Subject: Inside caliper for our toolroom range

Hello,

We sell measuring tools to toolrooms and repair shops. We'd like a spring inside caliper: two legs that take the width of a bore or slot, which is then read off with a micrometer. It needs no scale. We expect to sell 3,000 a year.

It should cover 20 to 150 mm and reach at least 90 mm into a bore. Users set it by feel to 0.05 mm, and the setting must survive the walk to the micrometer. They change often between small and large work, so going from one end of the range to the other should take under five seconds, using both hands. The user rocks the tool in the bore by a finger grip, which must stay over the middle of the legs at any width.

Shut, it goes into a case pocket 225 mm long, 85 mm wide and 20 mm deep. Please keep it below 120 g.

It will live among cutting oil and fine chips, and gets wiped with an oily rag after the shift. People will force the adjustment against its end stop: allow 0.25 N·m from finger and thumb. It will also be knocked, so allow 20 N on the grip, or on any end that sticks out, square to the plane of the legs. It should last 10,000 full openings and closings.

The works cost should stay under 45 euros. Our maker is a small precision machining shop with its own hardening. It can spend 4,000 euros in all on new tooling, and it has taps, dies and gauges for ISO metric coarse threads only.

Regards,
Product manager, hand measuring tools

---

**1. What the smallest and largest bores ask of the legs**

Both legs must enter a 20 mm bore together, so each runs from 2 to 9 mm off the centre line: 18 mm over the pair when parallel, and 19.2 mm at the tips. The contact point lies about 150 mm below the pivot. A swing from −0.8° to 29.9° per leg then gives 15 to 166 mm over the tips, which covers 20 to 150 mm.

Each tip is a ball face of 2 mm radius. It touches a bore at one point at every leg angle, where a flat foot would bear on its edges.

The legs are 4.8 mm thick. At 7 × 4.8 mm over most of its length, each weighs under 40 g. At 8 mm thick the tool would pass 120 g.

**2. A pivot that keeps both legs in one plane**

A pin through both legs would need them lapped, either halved to 2.4 mm at the joint or with the tips in two planes. Instead, each inner edge has a shallow groove that rocks on a spool between them. A bow spring squeezes the leg tops together above the spool. The same force seats the grooves and spreads the feet, so the joint has no play in the plane of the legs.

The spool's waist is 5.9 mm in grooves of 6 mm. Its flanges stand 4.86 mm apart, leaving 0.06 mm of side play.

**3. Setting 0.05 mm by feel**

A friction joint alone is hard to set this finely, so a cross screw and nut limit the opening. The screw swings on a pin in the anchor leg and passes through a flared slot in the sliding leg.

It sits about 27 mm below the pivot. One turn of M3 × 0.5 moves the tips 2.8 to 3.2 mm, so 0.05 mm is at least 5.5° of turn, or 0.6 mm at the rim of a 12.2 mm head. Twice as far down the setting would be finer, but the longer screw would make the shut tool nearly 100 mm wide, too wide for the pocket.

The thread's lead angle is 3.4°, below the friction angle of about 7°, so the loaded nut stays where it is left. The bow's steady push takes out the backlash.

**4. Fifty turns in five seconds**

The nut travels 25.3 mm, or 51 turns at 0.5 mm. A plain nut can't do that in five seconds, so the nut is a split collet with two jaws that spring open. A washer with a tapered hollow sits between the sliding leg and the jaws, and the leg's thrust drives it over them and shuts them on the thread. Squeezing the legs unloads the washer, the jaws open and the nut slides.

- The taper's half-angle is 28°. It releases at any friction below tan 28° = 0.53.
- Each jaw bends on a leaf 0.2 mm thick and presses out with about 1 N. Shutting both takes 2 × 1.05 × tan(28° + 7°) = 1.5 N when oiled.
- The thrust at full opening is estimated at 4.5 N, to be tested. Leaves of 0.4 mm would be eight times stiffer and would need about 12 N.

**5. A bow that shuts without taking a set**

The bow is 0.8 mm spring steel. Its force with the legs shut is estimated at 53 N. The crown needs a hole for the handle's stem and carries 53 × 22 = 1,170 N·mm. At 16 mm wide, the metal beside the 2.6 mm hole sees 1,170 / (13.4 × 0.8² / 6) = 820 MPa. At the ends' width of 6.7 mm it would see over 2,600 MPa. The 20 mm pocket allows the 16 mm.

The strip narrows round the arcs, where the highest nominal stress is about 1,070 MPa. Each arc is formed 14.2° further than it sits, so the bow still pushes at full opening.

**6. A grip that stays in the middle**

A grip fixed to one leg would lean with it by up to 30°. This one screws into the spool, and its stem passes through the bow's crown, which keeps it midway. The crown slides up the stem as the legs open.

A 20 N knock at mid-grip bends the 2.5 mm stem where it leaves the spool: 20 × 37.5 / 1.53 = 490 MPa. The spool's socket holds plain stem there, with 0.05 mm of play. If the M2.5 thread began at that point, its root would see about 1,030 MPa, so the thread sits deeper.

**7. Forcing it shut**

At a friction of 0.12, 0.25 N·m pulls the screw with 250 / (0.27 + 0.38) = 384 N.

- Sliding leg: 8,400 N·mm at the slot and its countersink, on about 8.9 mm³, gives 940 MPa. Unhardened C45 would bend, so the legs are hardened through.
- Pin: 384 N over two sections of 1.77 mm² gives 109 MPa in shear. Bending is the tighter case (see the check).
- Screw: a 20 N knock on its end ball gives 20 × 46.8 / 1.335 = 700 MPa in the thread, so it is hardened like a 10.9 bolt.

**8. Making 3,000 a year with 4,000 euros of tooling**

Blanking dies for legs and bow would use up the tooling money, so both are laser-cut. The two legs share one outline.

- **Legs, C45:** laser-cut from 5 mm plate, milled, drilled, hardened, faces and tips ground. Stock is left on the groove and toe, because a cut edge is too rough for the joint and the tip.
- **Spool, C45:** turned, cross-drilled, tapped, hardened, ground where the legs run.
- **Bow, spring steel:** laser-cut, curled over a mandrel, drilled from inside, tempered.
- **Handle, 42CrMo4:** grip turned and knurled first, then held while the slender stem is cut.
- **Screw, 23MnB4:** eye upset on wire, thread rolled, cross-drilled, hardened, zinc-plated.
- **Pin, C10C:** cut from drawn wire and peened in place.
- **Washer, C45:** turned and bored in one chucking, hardened, blackened.
- **Split nut, spring steel:** turned, tapped before slitting so that the half threads match, leaves milled, then hardened with the jaws wedged open.
- **Head and end ball, 11SMnPb30:** turned in one chucking each; the head blackened, the ball plated.

No piece is a bought part; the shop buys in plate, strip, bar, wire and thread-locker.

**9. Order of assembly**

1. Put the screw's eye into the anchor leg, push the pin through and peen it lightly. Check that the screw swings.
2. Lay the spool in the groove, pass the sliding leg over the screw and seat it.
3. Open the legs wide and spring the bow into its notches.
4. Pass the handle through the crown and screw it home with thread-locker. Check that the crown slides freely with the legs held at 166 mm over the tips.
5. Slide on the washer, nose toward the leg.
6. Pinch the jaws, pass them through the head from behind and press the ring in. Slide the nut on.
7. Fit the end ball with thread-locker, then oil the joint, cone and thread.

**10. Check against the brief**

| Target | Verdict |
|---|---|
| 20 to 150 mm | Met: 15 to 166 mm |
| 90 mm reach | Met: over 100 mm at every width |
| Set to 0.05 mm, and hold it | Not met yet at wide settings: the bow must push harder there (see below); then to be tested |
| End to end in 5 s | To be tested |
| Grip over the middle | Met at rest, guided by the bow's crown; how far it springs aside when rocked is to be tested |
| Pocket 225 × 85 × 20 mm | Met: about 202 × 72 × 16 mm shut |
| Under 120 g | Met: about 90 g |
| Oil and chips | To be tested; legs, spool, bow and pin are bare steel and rely on the oily rag |
| 0.25 N·m | Not met yet: the pin must be made stronger (see below), then tested. Against the end ball only the bow holds the jaws shut, so the thread may skip; to be worked out |
| 20 N knocks | To be tested; the sums above cover the plain stem and the screw, not the stem's thread, nor a knock on a toe, which loads the spool's flanges. Both sums are needed before release |
| 10,000 strokes | To be tested, after a fatigue sum for the bow |
| ISO coarse threads | Met: M3 and M2.5 |
| 45 euros | Not costed; served by laser cutting and the shared leg outline |
| 4,000 euros of tooling | Not costed; served by having no blanking dies; tools to upset and roll the screw are still to be priced |

Weak spots still open:

- The rim of the crown's hole is estimated at 1,440 MPa with the legs shut, close to yield. It decides the bow's life; if the fatigue sum falls short, the crown must be wider.
- The pin's skin is estimated to yield from 0.22 N·m, though the pin should not bend through until 0.31 N·m. It needs stronger wire or a larger diameter.
- At full opening, about 0.7 N at a tip lifts the leg off the washer, so wide bores need a light touch. More can free the nut and lose the setting: the bow must push harder there, without loading its rim further.
- A dry cone takes more thrust to shut the jaws. Keep it oiled, and hold the nut while letting the legs go. At a dry friction of 0.3 it takes about 2.1 N, still below the bow's estimated 4.5 N.
- The nut's leaves are estimated at 1,190 MPa at 0.25 N·m, not far below yield. The nut's hardness must be specified to suit.
- If the legs fly open with the unlocked nut against the end ball, the jaws may lose part of their opening. This is to be tried on the first samples; if they do, the end ball needs a buffer.
- At full opening the bow's crown stops only a few tenths of a millimetre below the place where the stem would fill its hole, hence the check at assembly. If it binds, the stem's neck must be shorter.

design.py (build123d, millimetres) builds the pieces and their assembly, and ends with product, the parts list, where each made piece names the folder of its shop programs.

FILE: design.py
"""Spring-joint inside caliper, 150 mm, with a quick nut."""
from math import acos, atan2, degrees, pi, radians, sin, sqrt, tan

from build123d import *


# Legs: origin at the pivot, x outward, y up the leg
LEG_ANGLE = 12.5  # each leg from the upright
LEG_SHUT, LEG_WIDE = -0.8, 29.9  # the heels meet at 15 mm over the tips; the nut meets the ball at 166 mm
LEG_T, TOE_T = 4.8, 1  # 5 mm plate, ground clean above the knee and thinned toward the toe
LEG_W, INNER = 7, 2
OUTER = INNER + LEG_W
KNEE, HEEL, TOE, HEEL_R = -121, -146.1, -151.5, 6
OUTLINE = [(OUTER, 11.3, 0.2), (INNER, 2.8, 0), (INNER, HEEL, HEEL_R), (9, TOE, 0.7),  # x, y, corner radius
           (10.1, -149.8, 0.7), (5.3, -144.2, 2.5), (OUTER, KNEE, 20)]
TIP_AT, TIP_R, TIP_ANGLE = Vector(7.6, -149.6), 2, 45  # the toe is ground to a ball face, and meets a bore at one point
NOTCH_R, NOTCH_FLANKS = 0.6, (-12, 38)  # the bow's end rocks between the flanks
RELIEF_D, RELIEF_ANGLE = 3, 30  # a groove that clears the stem at full opening
SLOT_W, SLOT_FLARE = 3.2, 30  # the screw swings in a flared slot
POCKET_DEPTH, POCKET_PLAY, POCKET_FLARE = 4.2, 0.3, 2  # blind pocket for the screw's eye
SEAT_D = 5.8  # 90 degree countersink in which the washer turns and rocks

# Spool
FLANGE_D, FLANGE_RIM, FLANGE_T, FLANGE_R = 9.5, 0.6, 1.5, 18
BOSS_D, BOSS_H, DIMPLE_D, DIMPLE_DEPTH = 4.1, 0.25, 1.7, 0.5
WAIST_D, WAIST_PLAY, WAIST_L = 6, 0.1, LEG_T + 0.06  # the bow takes up the waist's play

# Bow spring: a flat crown, two arcs, and forked ends that straddle the legs
BOW_T = 0.8
BOW_W, BOW_END_W, BOW_BLEND = 16, 6.7, 8
BOW_R, BOW_SWEEP, BOW_TAIL = 10.9, 150, 1.9
BOW_CENTRE = Vector(1.8, 16.3)
BOW_HOLE = 2.6  # the crown rides up the stem as the legs open
BOW_SINK = 3.2  # a countersink eases the hole's rim on the underside, which is in tension
BOW_FREE = 14.2  # preload: each arc is formed so many degrees further than it sits
FORK_W, FORK_L = LEG_T + 0.3, 0.6
BOW_TOP = BOW_CENTRE.Y + BOW_R + BOW_T
BOW_END = BOW_CENTRE + Vector(BOW_TAIL, BOW_R + BOW_T / 2).rotate(Axis.Z, -BOW_SWEEP)

# Handle: heights above the pivot
GRIP_D, GRIP_FROM, GRIP_TO, GRIP_DOME, GRIP_TEETH = 6.3, 30.5, 50.3, 0.7, 22
STEM_D, NECK_D, NECK_L = 2.5, 2.8, 1.8
STEM_PITCH, STEM_TIP, STEM_THREAD_TO = 0.45, -2.8, 0.9  # ISO M2.5
SOCKET_D = STEM_D + 0.05  # the top of the waist holds the plain stem and spares the thread
SOCKET_FLOOR = 0.6  # the thread's run-out tightens here like a stud's, and keeps the neck above the rising crown

# Screw, pin and ball
SCREW_D, PITCH = 3, 0.5
THREAD_FROM, BALL_AT = 3.5, 58.1  # from the pin
PIN_AT, PIN_D, PIN_HEAD_D, PIN_HEAD_H = Vector(4.3, -26.3), 1.5, 1.9, 0.5
PIN_HOLE, EYE_HOLE = 1.55, 1.6
BALL_D, BALL_FLAT = 5.9, 2.4
BALL_GRIP, BALL_TAPPED, BALL_DRILLED = 3, 3.8, 4.55  # the screw stops short of the thread's end
SCREW_L = BALL_AT - BALL_FLAT + BALL_GRIP

# Cone washer and quick nut: along the screw, from the centre of the washer's round nose
NOSE_R, WASHER_D, BAND_FROM, WASHER_END = 3.2, 7.7, 1.6, 3.4
BORE_D = 3.6  # lets the screw sink into an open jaw's thread, which holds the nut while the washer shuts it
CUP_D, CUP_ANGLE, CUP_FLOOR = 6.7, 28, -1.5  # shuts the jaws under the bow's thrust, too steep to stick even when dry
JAW_D, JAW_CREST, JAW_ROOT_D = 6.4, 3.1, 6
PILOT_D, JAW_FROM, JAW_THREAD = 5.2, -1.2, 3  # the nose stays in the cup when open; only it is threaded
GAP_W, GAP_TO = 1.2, 4.4  # the wide mouth of the slit lets the half threads come clear
SLIT_W = 0.6  # sawn parallel
HEAD_D, HEAD_FROM, KNURL_FROM, HEAD_END, HEAD_TEETH = 12.2, 10.1, 11.9, 16.2, 36
HEAD_R, HEAD_CROWN, LIP_D, DOME_D, DOME_R = 0.9, 0.3, 7, 10.2, 4
HEAD_BORE, LIP_T = 6.5, 0.2  # the lip passes the shut jaws and hides their roots
RING_D, PRESS, COLLAR_D = 9, 0.08, 8.9  # the uncut ring's straight knurl is tight in the head, the collar leads it in
GUIDE_D = 3.1  # ring and jaw roots ride on the thread's crests, and keep the open nut square
LEAF_T, LEAF_FROM, LEAF_TO = 0.2, 10.2, 14.7  # in the head each jaw bends on a flat leaf, wide for the torque
LEAF_HOLE = 3  # keeps the wide leaf soft, and leaves its edges to carry the torque
WINDOW_W, WINDOW_R = 4.4, 1.25  # between the leaves
JAW_FREE = 3.1  # preload: each jaw is hardened on a wedge, so many degrees further open than it sits
LEAF_AT = Vector(0, (WINDOW_W + LEAF_T) / 2, (LEAF_FROM + LEAF_TO) / 2)
SEAT_AT = Vector(OUTER + NOSE_R * sqrt(2) - SEAT_D / 2, -27)

KNURL_ANGLE, KNURL_STOCK = 120, 0.05  # diamond knurls, rolled to full points
EDGE = 0.3  # chamfers
BOTTOM = (Align.CENTER, Align.CENTER, Align.MIN)

# The screw's way in each leg, at the inner edge and at the far end: x, and y of both round ends
POCKET = [(INNER, PIN_AT.Y - POCKET_PLAY, PIN_AT.Y + POCKET_FLARE),
          (INNER + POCKET_DEPTH, PIN_AT.Y - POCKET_PLAY, PIN_AT.Y + POCKET_PLAY)]
SLOT = [(x, SEAT_AT.Y, SEAT_AT.Y + (SEAT_AT.X - x) * tan(radians(SLOT_FLARE))) for x in (INNER, OUTER)]


def cup_r(z):
    """Radius of the taper that washer and jaws share."""
    return BORE_D / 2 + (z - CUP_FLOOR) * tan(radians(CUP_ANGLE))


def cup_z(d):
    """Where that taper has this diameter."""
    return CUP_FLOOR + (d - BORE_D) / 2 / tan(radians(CUP_ANGLE))


def cup_profile():
    """Radius and height of the washer's hollow, from its mouth to its bore."""
    return [(CUP_D / 2 + EDGE, WASHER_END), (CUP_D / 2, WASHER_END - EDGE), (CUP_D / 2, cup_z(CUP_D)), (BORE_D / 2, CUP_FLOOR)]


def flare(small, large):
    """Both ends of a 45 degree step between two diameters, behind the head's lip."""
    return [(d / 2, HEAD_FROM + LIP_T + (d - small) / 2) for d in (small, large)]


def nut_profile(ring_d):
    """Radius and height of the split nut's outside, from its nose to its ring."""
    return [(cup_r(JAW_FROM), JAW_FROM), (PILOT_D / 2, cup_z(PILOT_D)), (PILOT_D / 2, JAW_CREST - (JAW_D - PILOT_D) / 2),
            (JAW_D / 2, JAW_CREST), *flare(JAW_ROOT_D, COLLAR_D),
            (COLLAR_D / 2, LEAF_TO), (ring_d / 2, LEAF_TO + EDGE), (ring_d / 2, HEAD_END)]


def seat_profile():
    """Radius and height of the head's hollow, from its lead-in to its lip."""
    return [((RING_D + EDGE) / 2, HEAD_END), (RING_D / 2, HEAD_END - EDGE), *flare(HEAD_BORE, RING_D)[::-1]]


def reach(angle):
    """From the pin to the centre of the washer's nose, with both legs at this angle."""
    pin, seat = PIN_AT.rotate(Axis.Z, angle), SEAT_AT.rotate(Axis.Z, angle)
    return Vector(seat.X + pin.X, seat.Y - pin.Y)


def slant(angle):
    """The screw's angle from the upright, with both legs at this angle."""
    return degrees(atan2(reach(angle).X, reach(angle).Y))


def knurl(d, teeth, start, end):
    """A drum of four-sided points, between grooves at 45 degrees, that reaches past both heights."""
    pitch = pi * d / teeth
    depth = pitch / 2 / tan(radians(KNURL_ANGLE / 2))
    columns, rows = range(2 * teeth), range(int(2 * start / pitch) - 1, int(2 * end / pitch) + 3)

    def corner(i, j):
        return Vector(d / 2 if (i + j) % 2 else d / 2 - depth, 0, j * pitch / 2).rotate(Axis.Z, 180 * i / teeth)

    points = [(i, j) for i in columns for j in rows if (i + j) % 2]
    flanks = [[(i, j), (i + a, j), (i, j + b)] for i, j in points for a in (1, -1) for b in (1, -1) if j + b in rows]
    ends = [[(i, j) for i in columns] for j in (rows[0], rows[-1])]
    return Solid(Shell([Face(Wire.make_polygon([corner(*c) for c in face])) for face in flanks + ends]))


def leg_outline():
    """The outline of both legs, with stock on the toe, and the notch in whose root the bow's end bears."""
    low, high = NOTCH_FLANKS
    centre = (BOW_END - Vector(sqrt(NOTCH_R**2 - BOW_T**2 / 4), 0).rotate(Axis.Z, -BOW_SWEEP)).rotate(Axis.Z, -LEG_ANGLE)
    root = centre - Vector(NOTCH_R / sin(radians(high - low) / 2), 0).rotate(Axis.Z, (low + high) / 2)
    lips = [(OUTER, root.Y + (OUTER - root.X) * tan(radians(flank)), 0) for flank in NOTCH_FLANKS]
    corners = [*OUTLINE, lips[0], (root.X, root.Y, NOTCH_R), lips[1]]
    with BuildSketch() as outline:
        with BuildLine():
            FilletPolyline([c[:2] for c in corners], radius=[c[2] for c in corners], close=True)
        make_face()
    return outline.sketch


def leg_with(way):
    """Outline, spool groove, stem relief, thinned foot, ball tip, and the screw's way."""
    tip = Plane(Pos(TIP_AT) * Rot(Z=-TIP_ANGLE))
    with BuildPart() as leg:
        with BuildSketch():
            add(leg_outline())
            Circle(WAIST_D / 2, mode=Mode.SUBTRACT)
        extrude(amount=LEG_T / 2, both=True)
        with BuildSketch(Plane.ZX.rotated((0, 0, -RELIEF_ANGLE))):
            Circle(RELIEF_D / 2)
        extrude(amount=2 * OUTER, mode=Mode.SUBTRACT)
        with BuildSketch(Plane.YZ):
            Polygon((KNEE, LEG_T / 2), (TOE, LEG_T / 2), (TOE, TOE_T / 2), align=None)
            mirror(about=Plane.XZ)
        extrude(amount=2 * OUTER, mode=Mode.SUBTRACT)
        with BuildSketch(tip):
            Rectangle(2 * TIP_R, 2 * TIP_R, align=Align.MIN)
            Circle(TIP_R, mode=Mode.SUBTRACT)
        revolve(axis=Axis(TIP_AT, tip.x_dir), mode=Mode.SUBTRACT)
        for x, low, high in way:
            with BuildSketch(Plane.YZ.offset(x)), Locations(((low + high) / 2, 0)):
                SlotCenterToCenter(high - low, SLOT_W)
        loft(ruled=True, mode=Mode.SUBTRACT)
    return leg.part


def make_anchor_leg():
    with BuildPart() as leg:
        add(leg_with(POCKET))
        with Locations(PIN_AT):
            Hole(PIN_HOLE / 2)
    return leg.part


def make_sliding_leg():
    with BuildPart() as leg:
        add(leg_with(SLOT))
        with Locations(Plane((OUTER, SEAT_AT.Y, 0), z_dir=(-1, 0, 0))):
            Cone(SEAT_D / 2, 0, SEAT_D / 2, align=BOTTOM, mode=Mode.SUBTRACT)
    return leg.part


def make_spool():
    waist, inside, face = (WAIST_D - WAIST_PLAY) / 2, WAIST_L / 2, WAIST_L / 2 + FLANGE_T
    with BuildPart() as spool:
        with BuildSketch(Plane.XZ):
            with BuildLine():
                side = Polyline((BOSS_D / 2, face - BOSS_H), (BOSS_D / 2 - BOSS_H, face), (DIMPLE_D / 2, face), (0, face - DIMPLE_DEPTH),
                                (0, 0), (waist, 0), (waist, inside), (FLANGE_D / 2, inside), (FLANGE_D / 2, inside + FLANGE_RIM))
                RadiusArc(side @ 0, side @ 1, FLANGE_R)
            make_face()
            mirror(about=Plane.XZ)  # the rear flange is like the front one
        revolve(axis=Axis.Z)
        with Locations(Plane.ZX.offset(WAIST_D / 2)):
            CounterBoreHole(STEM_D / 2, SOCKET_D / 2, WAIST_D / 2 - SOCKET_FLOOR)
    return spool.part


def make_bow_spring():
    crown, curl = Plane(Pos(BOW_CENTRE.X, BOW_TOP - BOW_T / 2) * Plane.YZ.location), Axis(BOW_CENTRE, (0, 0, -1))
    end = Plane(Pos(BOW_END) * Rot(Z=-BOW_SWEEP) * Plane.YZ.location)
    with BuildPart() as bow:
        with BuildSketch(crown) as section:
            Rectangle(BOW_T, BOW_W)
        revolve(axis=curl, revolution_arc=90)
        extrude(section.sketch, amount=-BOW_CENTRE.X)
        with BuildSketch(Plane.XZ):
            with BuildLine():
                side = FilletPolyline((0, BOW_W / 2), (BOW_CENTRE.X, BOW_W / 2), (BOW_CENTRE.X + BOW_R, BOW_END_W / 2), radius=BOW_BLEND)
                Polyline(side @ 1, (BOW_TOP, BOW_END_W / 2), (BOW_TOP, 0), (0, 0), side @ 0)
            make_face()
            mirror(about=Plane.XZ)
        extrude(amount=-BOW_TOP, mode=Mode.INTERSECT)
        with BuildSketch(crown):
            Rectangle(BOW_T, BOW_END_W)
        revolve(axis=curl, revolution_arc=BOW_SWEEP)
        with BuildSketch(end.offset(-BOW_TAIL)):
            Rectangle(BOW_T, BOW_END_W)
        extrude(amount=BOW_TAIL + FORK_L)
        with BuildSketch(end):
            Rectangle(2 * BOW_T, FORK_W)
        extrude(amount=FORK_L, mode=Mode.SUBTRACT)
        mirror(about=Plane.YZ)
        with Locations(Plane.XZ.offset(BOW_T - BOW_TOP)):
            CounterSinkHole(BOW_HOLE / 2, BOW_SINK / 2, counter_sink_angle=90)
    return bow.part


def turned_handle():
    grip = GRIP_D / 2 + KNURL_STOCK
    with BuildPart() as handle:
        with BuildSketch(Plane.XZ):
            with BuildLine():
                side = Polyline((0, GRIP_TO + GRIP_DOME), (0, STEM_TIP), (STEM_D / 2 - EDGE, STEM_TIP), (STEM_D / 2, STEM_TIP + EDGE),
                                (STEM_D / 2, GRIP_FROM - NECK_L), (NECK_D / 2, GRIP_FROM),
                                (grip - EDGE, GRIP_FROM), (grip, GRIP_FROM + EDGE), (grip, GRIP_TO))
                TangentArc(side @ 0, side @ 1, tangent=(1, 0))
            make_face()
        revolve(axis=Axis.Z)
    return handle.part


def make_handle():
    grip, stem = turned_handle().split(Plane.XY.offset(GRIP_FROM - EDGE), Keep.BOTH)
    with BuildPart() as handle:
        add(grip)
        add(knurl(GRIP_D, GRIP_TEETH, GRIP_FROM, GRIP_TO + GRIP_DOME), mode=Mode.INTERSECT)
        add(stem)
    return handle.part


def make_adjusting_screw():
    with BuildPart() as screw:
        Cylinder(SCREW_D / 2, SCREW_L, align=BOTTOM)
        chamfer(screw.edges().sort_by(Axis.Z)[-1], EDGE)
        Sphere(SCREW_D / 2)  # the eye
        with Locations(Plane.XZ):
            Hole(EYE_HOLE / 2)
    return screw.part


def make_screw_pin():
    with BuildPart() as pin:
        with BuildSketch(Plane.XZ):
            with BuildLine():
                side = Polyline((0, LEG_T / 2 + PIN_HEAD_H), (0, 0), (PIN_D / 2, 0), (PIN_D / 2, LEG_T / 2), (PIN_HEAD_D / 2, LEG_T / 2))
                TangentArc(side @ 0, side @ 1, tangent=(1, 0))
            make_face()
            mirror(about=Plane.XZ)  # peened at the back too
        revolve(axis=Axis.Z)
    return pin.part


def make_end_ball():
    with BuildPart() as ball:
        Sphere(BALL_D / 2)
        split(bisect_by=Plane.XY.offset(-BALL_FLAT))
        with Locations((0, 0, -BALL_FLAT)):
            Hole(SCREW_D / 2, BALL_TAPPED)
            Hole((SCREW_D - PITCH) / 2, BALL_DRILLED)
    return ball.part


def make_cone_washer():
    band = Vector(WASHER_D / 2, BAND_FROM)
    tangent = (band.normalized() * NOSE_R).rotate(Axis.Z, -degrees(acos(NOSE_R / band.length)))
    with BuildPart() as washer:
        with BuildSketch(Plane.XZ):
            with BuildLine():
                side = Polyline(tangent, band, (WASHER_D / 2, WASHER_END), *cup_profile(), (BORE_D / 2, -sqrt(NOSE_R**2 - BORE_D**2 / 4)))
                RadiusArc(side @ 0, side @ 1, NOSE_R)
            make_face()
        revolve(axis=Axis.Z)
    return washer.part


def make_split_nut():
    with BuildPart() as nut:
        with BuildSketch(Plane.XZ):  # the ring's knurl is drawn smooth
            Polygon((SCREW_D / 2, JAW_FROM), *nut_profile(RING_D + PRESS), (SCREW_D / 2, HEAD_END), align=None)
        revolve(axis=Axis.Z)
        with Locations((0, 0, HEAD_END)):
            Hole(GUIDE_D / 2, HEAD_END - JAW_FROM - JAW_THREAD)
        with BuildSketch(Plane.YZ):
            Rectangle(GAP_W, 2 * GAP_TO)
            Rectangle(SLIT_W, 2 * LEAF_AT.Z)
            with Locations((0, LEAF_AT.Z)), GridLocations(WINDOW_W + LEAF_T, 0, 3, 1):
                RectangleRounded(WINDOW_W, LEAF_TO - LEAF_FROM, WINDOW_R)
        extrude(amount=JAW_D, both=True, mode=Mode.SUBTRACT)
        with Locations(Plane(LEAF_AT, z_dir=(0, 1, 0))):
            Hole(LEAF_HOLE / 2)
    return nut.part


def turned_head():
    rim = HEAD_D / 2 + KNURL_STOCK
    with BuildPart() as head:
        with BuildSketch(Plane.XZ) as section:
            with BuildLine():
                side = Polyline((DOME_D / 2, KNURL_FROM), (rim, KNURL_FROM), (rim, HEAD_END - HEAD_CROWN), *seat_profile(),
                                (HEAD_BORE / 2, HEAD_FROM), (LIP_D / 2, HEAD_FROM))
                RadiusArc(side @ 0, side @ 1, DOME_R)
            make_face()
            fillet(section.vertices().group_by(Axis.X)[-1].sort_by(Axis.Y)[-1], HEAD_R)
        revolve(axis=Axis.Z)
    return head.part


def make_knurled_head():
    with BuildPart() as head:
        add(turned_head())
        add(knurl(HEAD_D, HEAD_TEETH, HEAD_FROM, HEAD_END), mode=Mode.INTERSECT)
    return head.part


def thread(male, d, pitch, start, end, axis=Vector(0, 0, 1)):
    return [{"male": male, "d": d, "pitch": pitch, "from": axis * start, "to": axis * end}]


if __name__ == "__main__":
    height = -make_sliding_leg().rotate(Axis.Z, LEG_ANGLE).bounding_box().min.Y
    span = reach(LEG_ANGLE).length
    pivot = Location((0, 0, height), (90, 0, 0))
    right = pivot * Rot(Z=LEG_ANGLE)
    left = pivot * Rot(Y=180) * Rot(Z=LEG_ANGLE)
    pin = left * Pos(PIN_AT)
    screw = Pos(pin.position) * Rot(Y=slant(LEG_ANGLE))
    nut = screw * Pos(Z=span) * Rot(Z=-75)
    jaws = {"upper jaw": 1, "lower jaw": -1}

    assembly = Compound(children=[
        pivot * make_spool(),  # Spool-1
        left * make_anchor_leg(),  # Anchor leg-1
        right * make_sliding_leg(),  # Sliding leg-1
        pivot * make_bow_spring(),  # Bow spring-1
        Pos(Z=height) * make_handle(),  # Handle-1
        screw * make_adjusting_screw(),  # Adjusting screw-1
        pin * make_screw_pin(),  # Screw pin-1
        nut * make_cone_washer(),  # Cone washer-1
        nut * make_split_nut(),  # Split nut-1
        nut * make_knurled_head(),  # Knurled head-1
        screw * Pos(Z=BALL_AT) * make_end_ball(),  # End ball-1
    ])

    along = screw.z_axis.direction
    spread = [LEG_SHUT - LEG_ANGLE, LEG_WIDE - LEG_ANGLE]
    swing = [turn + slant(LEG_ANGLE) - slant(LEG_ANGLE + turn) for turn in spread]
    inward, outward = span - reach(LEG_SHUT).length, BALL_AT - BALL_FLAT - HEAD_END - span
    stroke, shut, wide = inward + outward, -inward / PITCH * 360, outward / PITCH * 360

    product = {
        "name": "Spring-joint inside caliper, 150 mm, with quick nut",
        "yearly": 3000,
        "pieces": {
            "Anchor leg": {"folder": "anchor_leg", "material": "steel C45", "finish": "satin steel"},
            "Sliding leg": {"folder": "sliding_leg", "material": "steel C45", "finish": "satin steel"},
            "Spool": {"folder": "spool", "material": "steel C45", "finish": "#80664e steel",  # brown from its tempering
                      "threads": thread(False, STEM_D, STEM_PITCH, SOCKET_FLOOR, -WAIST_D / 2, Vector(0, 1, 0))},
            "Bow spring": {"folder": "bow_spring", "material": "spring steel", "finish": "#606064 steel", "flexible": True},
            "Handle": {"folder": "handle", "material": "alloy steel 42CrMo4", "finish": "blackened steel",
                       "threads": thread(True, STEM_D, STEM_PITCH, STEM_TIP, STEM_THREAD_TO)},
            "Adjusting screw": {"folder": "adjusting_screw", "material": "bolt steel 23MnB4", "finish": "zinc steel",
                                "threads": thread(True, SCREW_D, PITCH, THREAD_FROM, SCREW_L)},
            "Screw pin": {"folder": "screw_pin", "material": "cold-heading steel C10C", "finish": "steel", "set": True},
            "Cone washer": {"folder": "cone_washer", "material": "steel C45", "finish": "blackened steel"},
            "Split nut": {"folder": "split_nut", "material": "spring steel", "finish": "blackened steel",
                          "threads": thread(False, SCREW_D, PITCH, JAW_FROM, JAW_FROM + JAW_THREAD)},
            "Knurled head": {"folder": "knurled_head", "material": "free-cutting steel 11SMnPb30", "finish": "blackened steel"},
            "End ball": {"folder": "end_ball", "material": "free-cutting steel 11SMnPb30", "finish": "chrome",
                         "threads": thread(False, SCREW_D, PITCH, -BALL_FLAT, BALL_TAPPED - BALL_FLAT)},
        },
        "bodies": {
            "handle": ["Spool-1", "Handle-1", "Bow spring-1"],  # the bow rides on the legs, and its crown only centres the stem
            "anchor leg": ["Anchor leg-1", "Screw pin-1"],
            "sliding leg": ["Sliding leg-1"],
            "screw": ["Adjusting screw-1", "End ball-1"],
            "nut": ["Split nut-1", "Knurled head-1"],
            "washer": ["Cone washer-1"],
        },
        "joins": [
            ["Screw pin-1", "Anchor leg-1", "stake"],
            ["Split nut-1", "Knurled head-1", "press"],
            ["Handle-1", "Spool-1", "glue"],  # thread-locker
            ["End ball-1", "Adjusting screw-1", "glue"],  # thread-locker
        ],

        "joints": [
            {"name": "left leg", "type": "hinge", "on": "handle", "moves": "anchor leg", "at": pivot.position, "axis": [0, 1, 0], "range": spread},
            {"name": "right leg", "type": "hinge", "on": "handle", "moves": "sliding leg", "at": pivot.position, "axis": [0, -1, 0], "range": spread},
            {"name": "swing", "type": "hinge", "on": "anchor leg", "moves": "screw", "at": pin.position, "axis": [0, -1, 0], "range": swing},
            {"name": "nut", "type": "turn-slide", "on": "screw", "moves": "nut", "at": nut.position, "axis": along,
             "range": {"turn": [shut, wide], "slide": [-inward, outward]}, "after": {"squeeze": 0}},
            # the legs can be squeezed shut from any setting, and the washer then lies loose on the screw
            {"name": "squeeze", "type": "slide", "on": "nut", "moves": "washer", "at": nut.position, "axis": -along,
             "range": [0, stroke], "after": {"nut.turn": wide}, "holds_by": "hand"},
        ],
        "limbs": [{"name": jaw, "of": "Split nut-1", "box": [[-JAW_D, min(0, side * JAW_D), CUP_FLOOR], [JAW_D, max(0, side * JAW_D), LEAF_AT.Z]],
                   "at": (nut * Pos(0, side * LEAF_AT.Y, LEAF_AT.Z)).position, "axis": nut.x_axis.direction * side, "range": [0, JAW_FREE]}
                  for jaw, side in jaws.items()],
        # the thread holds only while the jaws are shut: open, the nut slides without turning
        "couples": [{"follows": "nut.slide", "drive": "nut.turn", "ratio": PITCH / 360, "between": ["Split nut-1", "Adjusting screw-1"]}],
        # each jaw is its own spring, and opens as far as the washer lets it
        "followers": [{"joint": jaw, "between": [jaw, "Cone washer-1"], "toward": 1} for jaw in jaws],
        # no pin here: the bow presses the leg's countersink onto the washer's round nose
        "loops": [{"between": ["sliding leg", "washer"], "at": nut.position, "axis": along}],
        "stops": [
            {"joint": "nut.slide", "at": -inward, "between": ["Anchor leg-1", "Sliding leg-1"]},
            {"joint": "nut.slide", "at": outward, "between": ["Split nut-1", "End ball-1"]},
            {"joint": "squeeze", "at": 0, "between": ["Cone washer-1", "upper jaw"]},
            {"joint": "squeeze", "at": stroke, "between": ["Anchor leg-1", "Sliding leg-1"]},
        ],
        "springs": [
            {"copy": "Bow spring-1", "from": ["anchor leg", [-BOW_END.X, 0, height + BOW_END.Y]],
             "to": ["sliding leg", [BOW_END.X, 0, height + BOW_END.Y]]},
        ],
        "order": [
            {"put": ["Anchor leg-1"]},
            {"put": ["Adjusting screw-1"], "from": along, "travel": 10},
            {"put": ["Screw pin-1"], "from": [0, -1, 0], "travel": 10},
            {"put": ["Spool-1"], "from": [1, 0, 0], "travel": 15},
            {"put": ["Sliding leg-1"], "from": along, "travel": 60},
            {"put": ["Bow spring-1"], "from": [0, 0, 1], "travel": 15},  # sprung over the leg tops
            {"put": ["Handle-1"], "from": [0, 0, 1], "travel": 35},
            {"put": ["Cone washer-1"], "from": along, "travel": 40},
            {"group": "quick nut", "steps": [{"put": ["Knurled head-1"]}, {"put": ["Split nut-1"], "from": along, "travel": 20}]},
            {"put": ["@quick nut"], "from": along, "travel": 40},
            {"put": ["End ball-1"], "from": along, "travel": 10},
        ],
        "show": [
            {"move": {"nut.turn": shut, "squeeze": 0}, "seconds": 1.2},  # fine setting: the nut draws the legs in
            {"move": {"nut.turn": wide, "squeeze": 0}, "seconds": 2.2},  # and lets the bow spread them
            {"move": {"nut.turn": wide, "squeeze": outward + WASHER_END}, "seconds": 1},  # quick setting: a squeeze frees the jaws
            {"move": {"nut.turn": 0, "squeeze": WASHER_END}, "seconds": 0.6},  # the open nut is slid up; it need not spin
            {"move": {"nut.turn": 0, "squeeze": 0}, "seconds": 0.8},  # and the washer shuts it again
        ],
        "stands": False,
        "tolerances": {"Split nut": {"features": [{"at": [LEAF_HOLE, side * (LEAF_AT.Y + face * LEAF_T / 2), LEAF_AT.Z], "place": 0.02}
                                                  for side in jaws.values() for face in (1, -1)]}},  # both faces of each leaf
        "spec": {
            "work": [{"drive": "nut.turn", "by": "finger", "out": "right leg", "travel": 30}],
            "loads": [{"joint": "nut.turn", "newton_metres": 0.25},  # all that finger and thumb give on this knurl
                      {"on": "Handle-1", "newtons": 20, "way": [0, 1, 0], "at": [0, 0, height + (GRIP_FROM + GRIP_TO) / 2]},
                      {"on": "End ball-1", "newtons": 20, "way": [0, 1, 0]}],
            "size": [None, None, 195],
            "grams": 90,
        },
    }
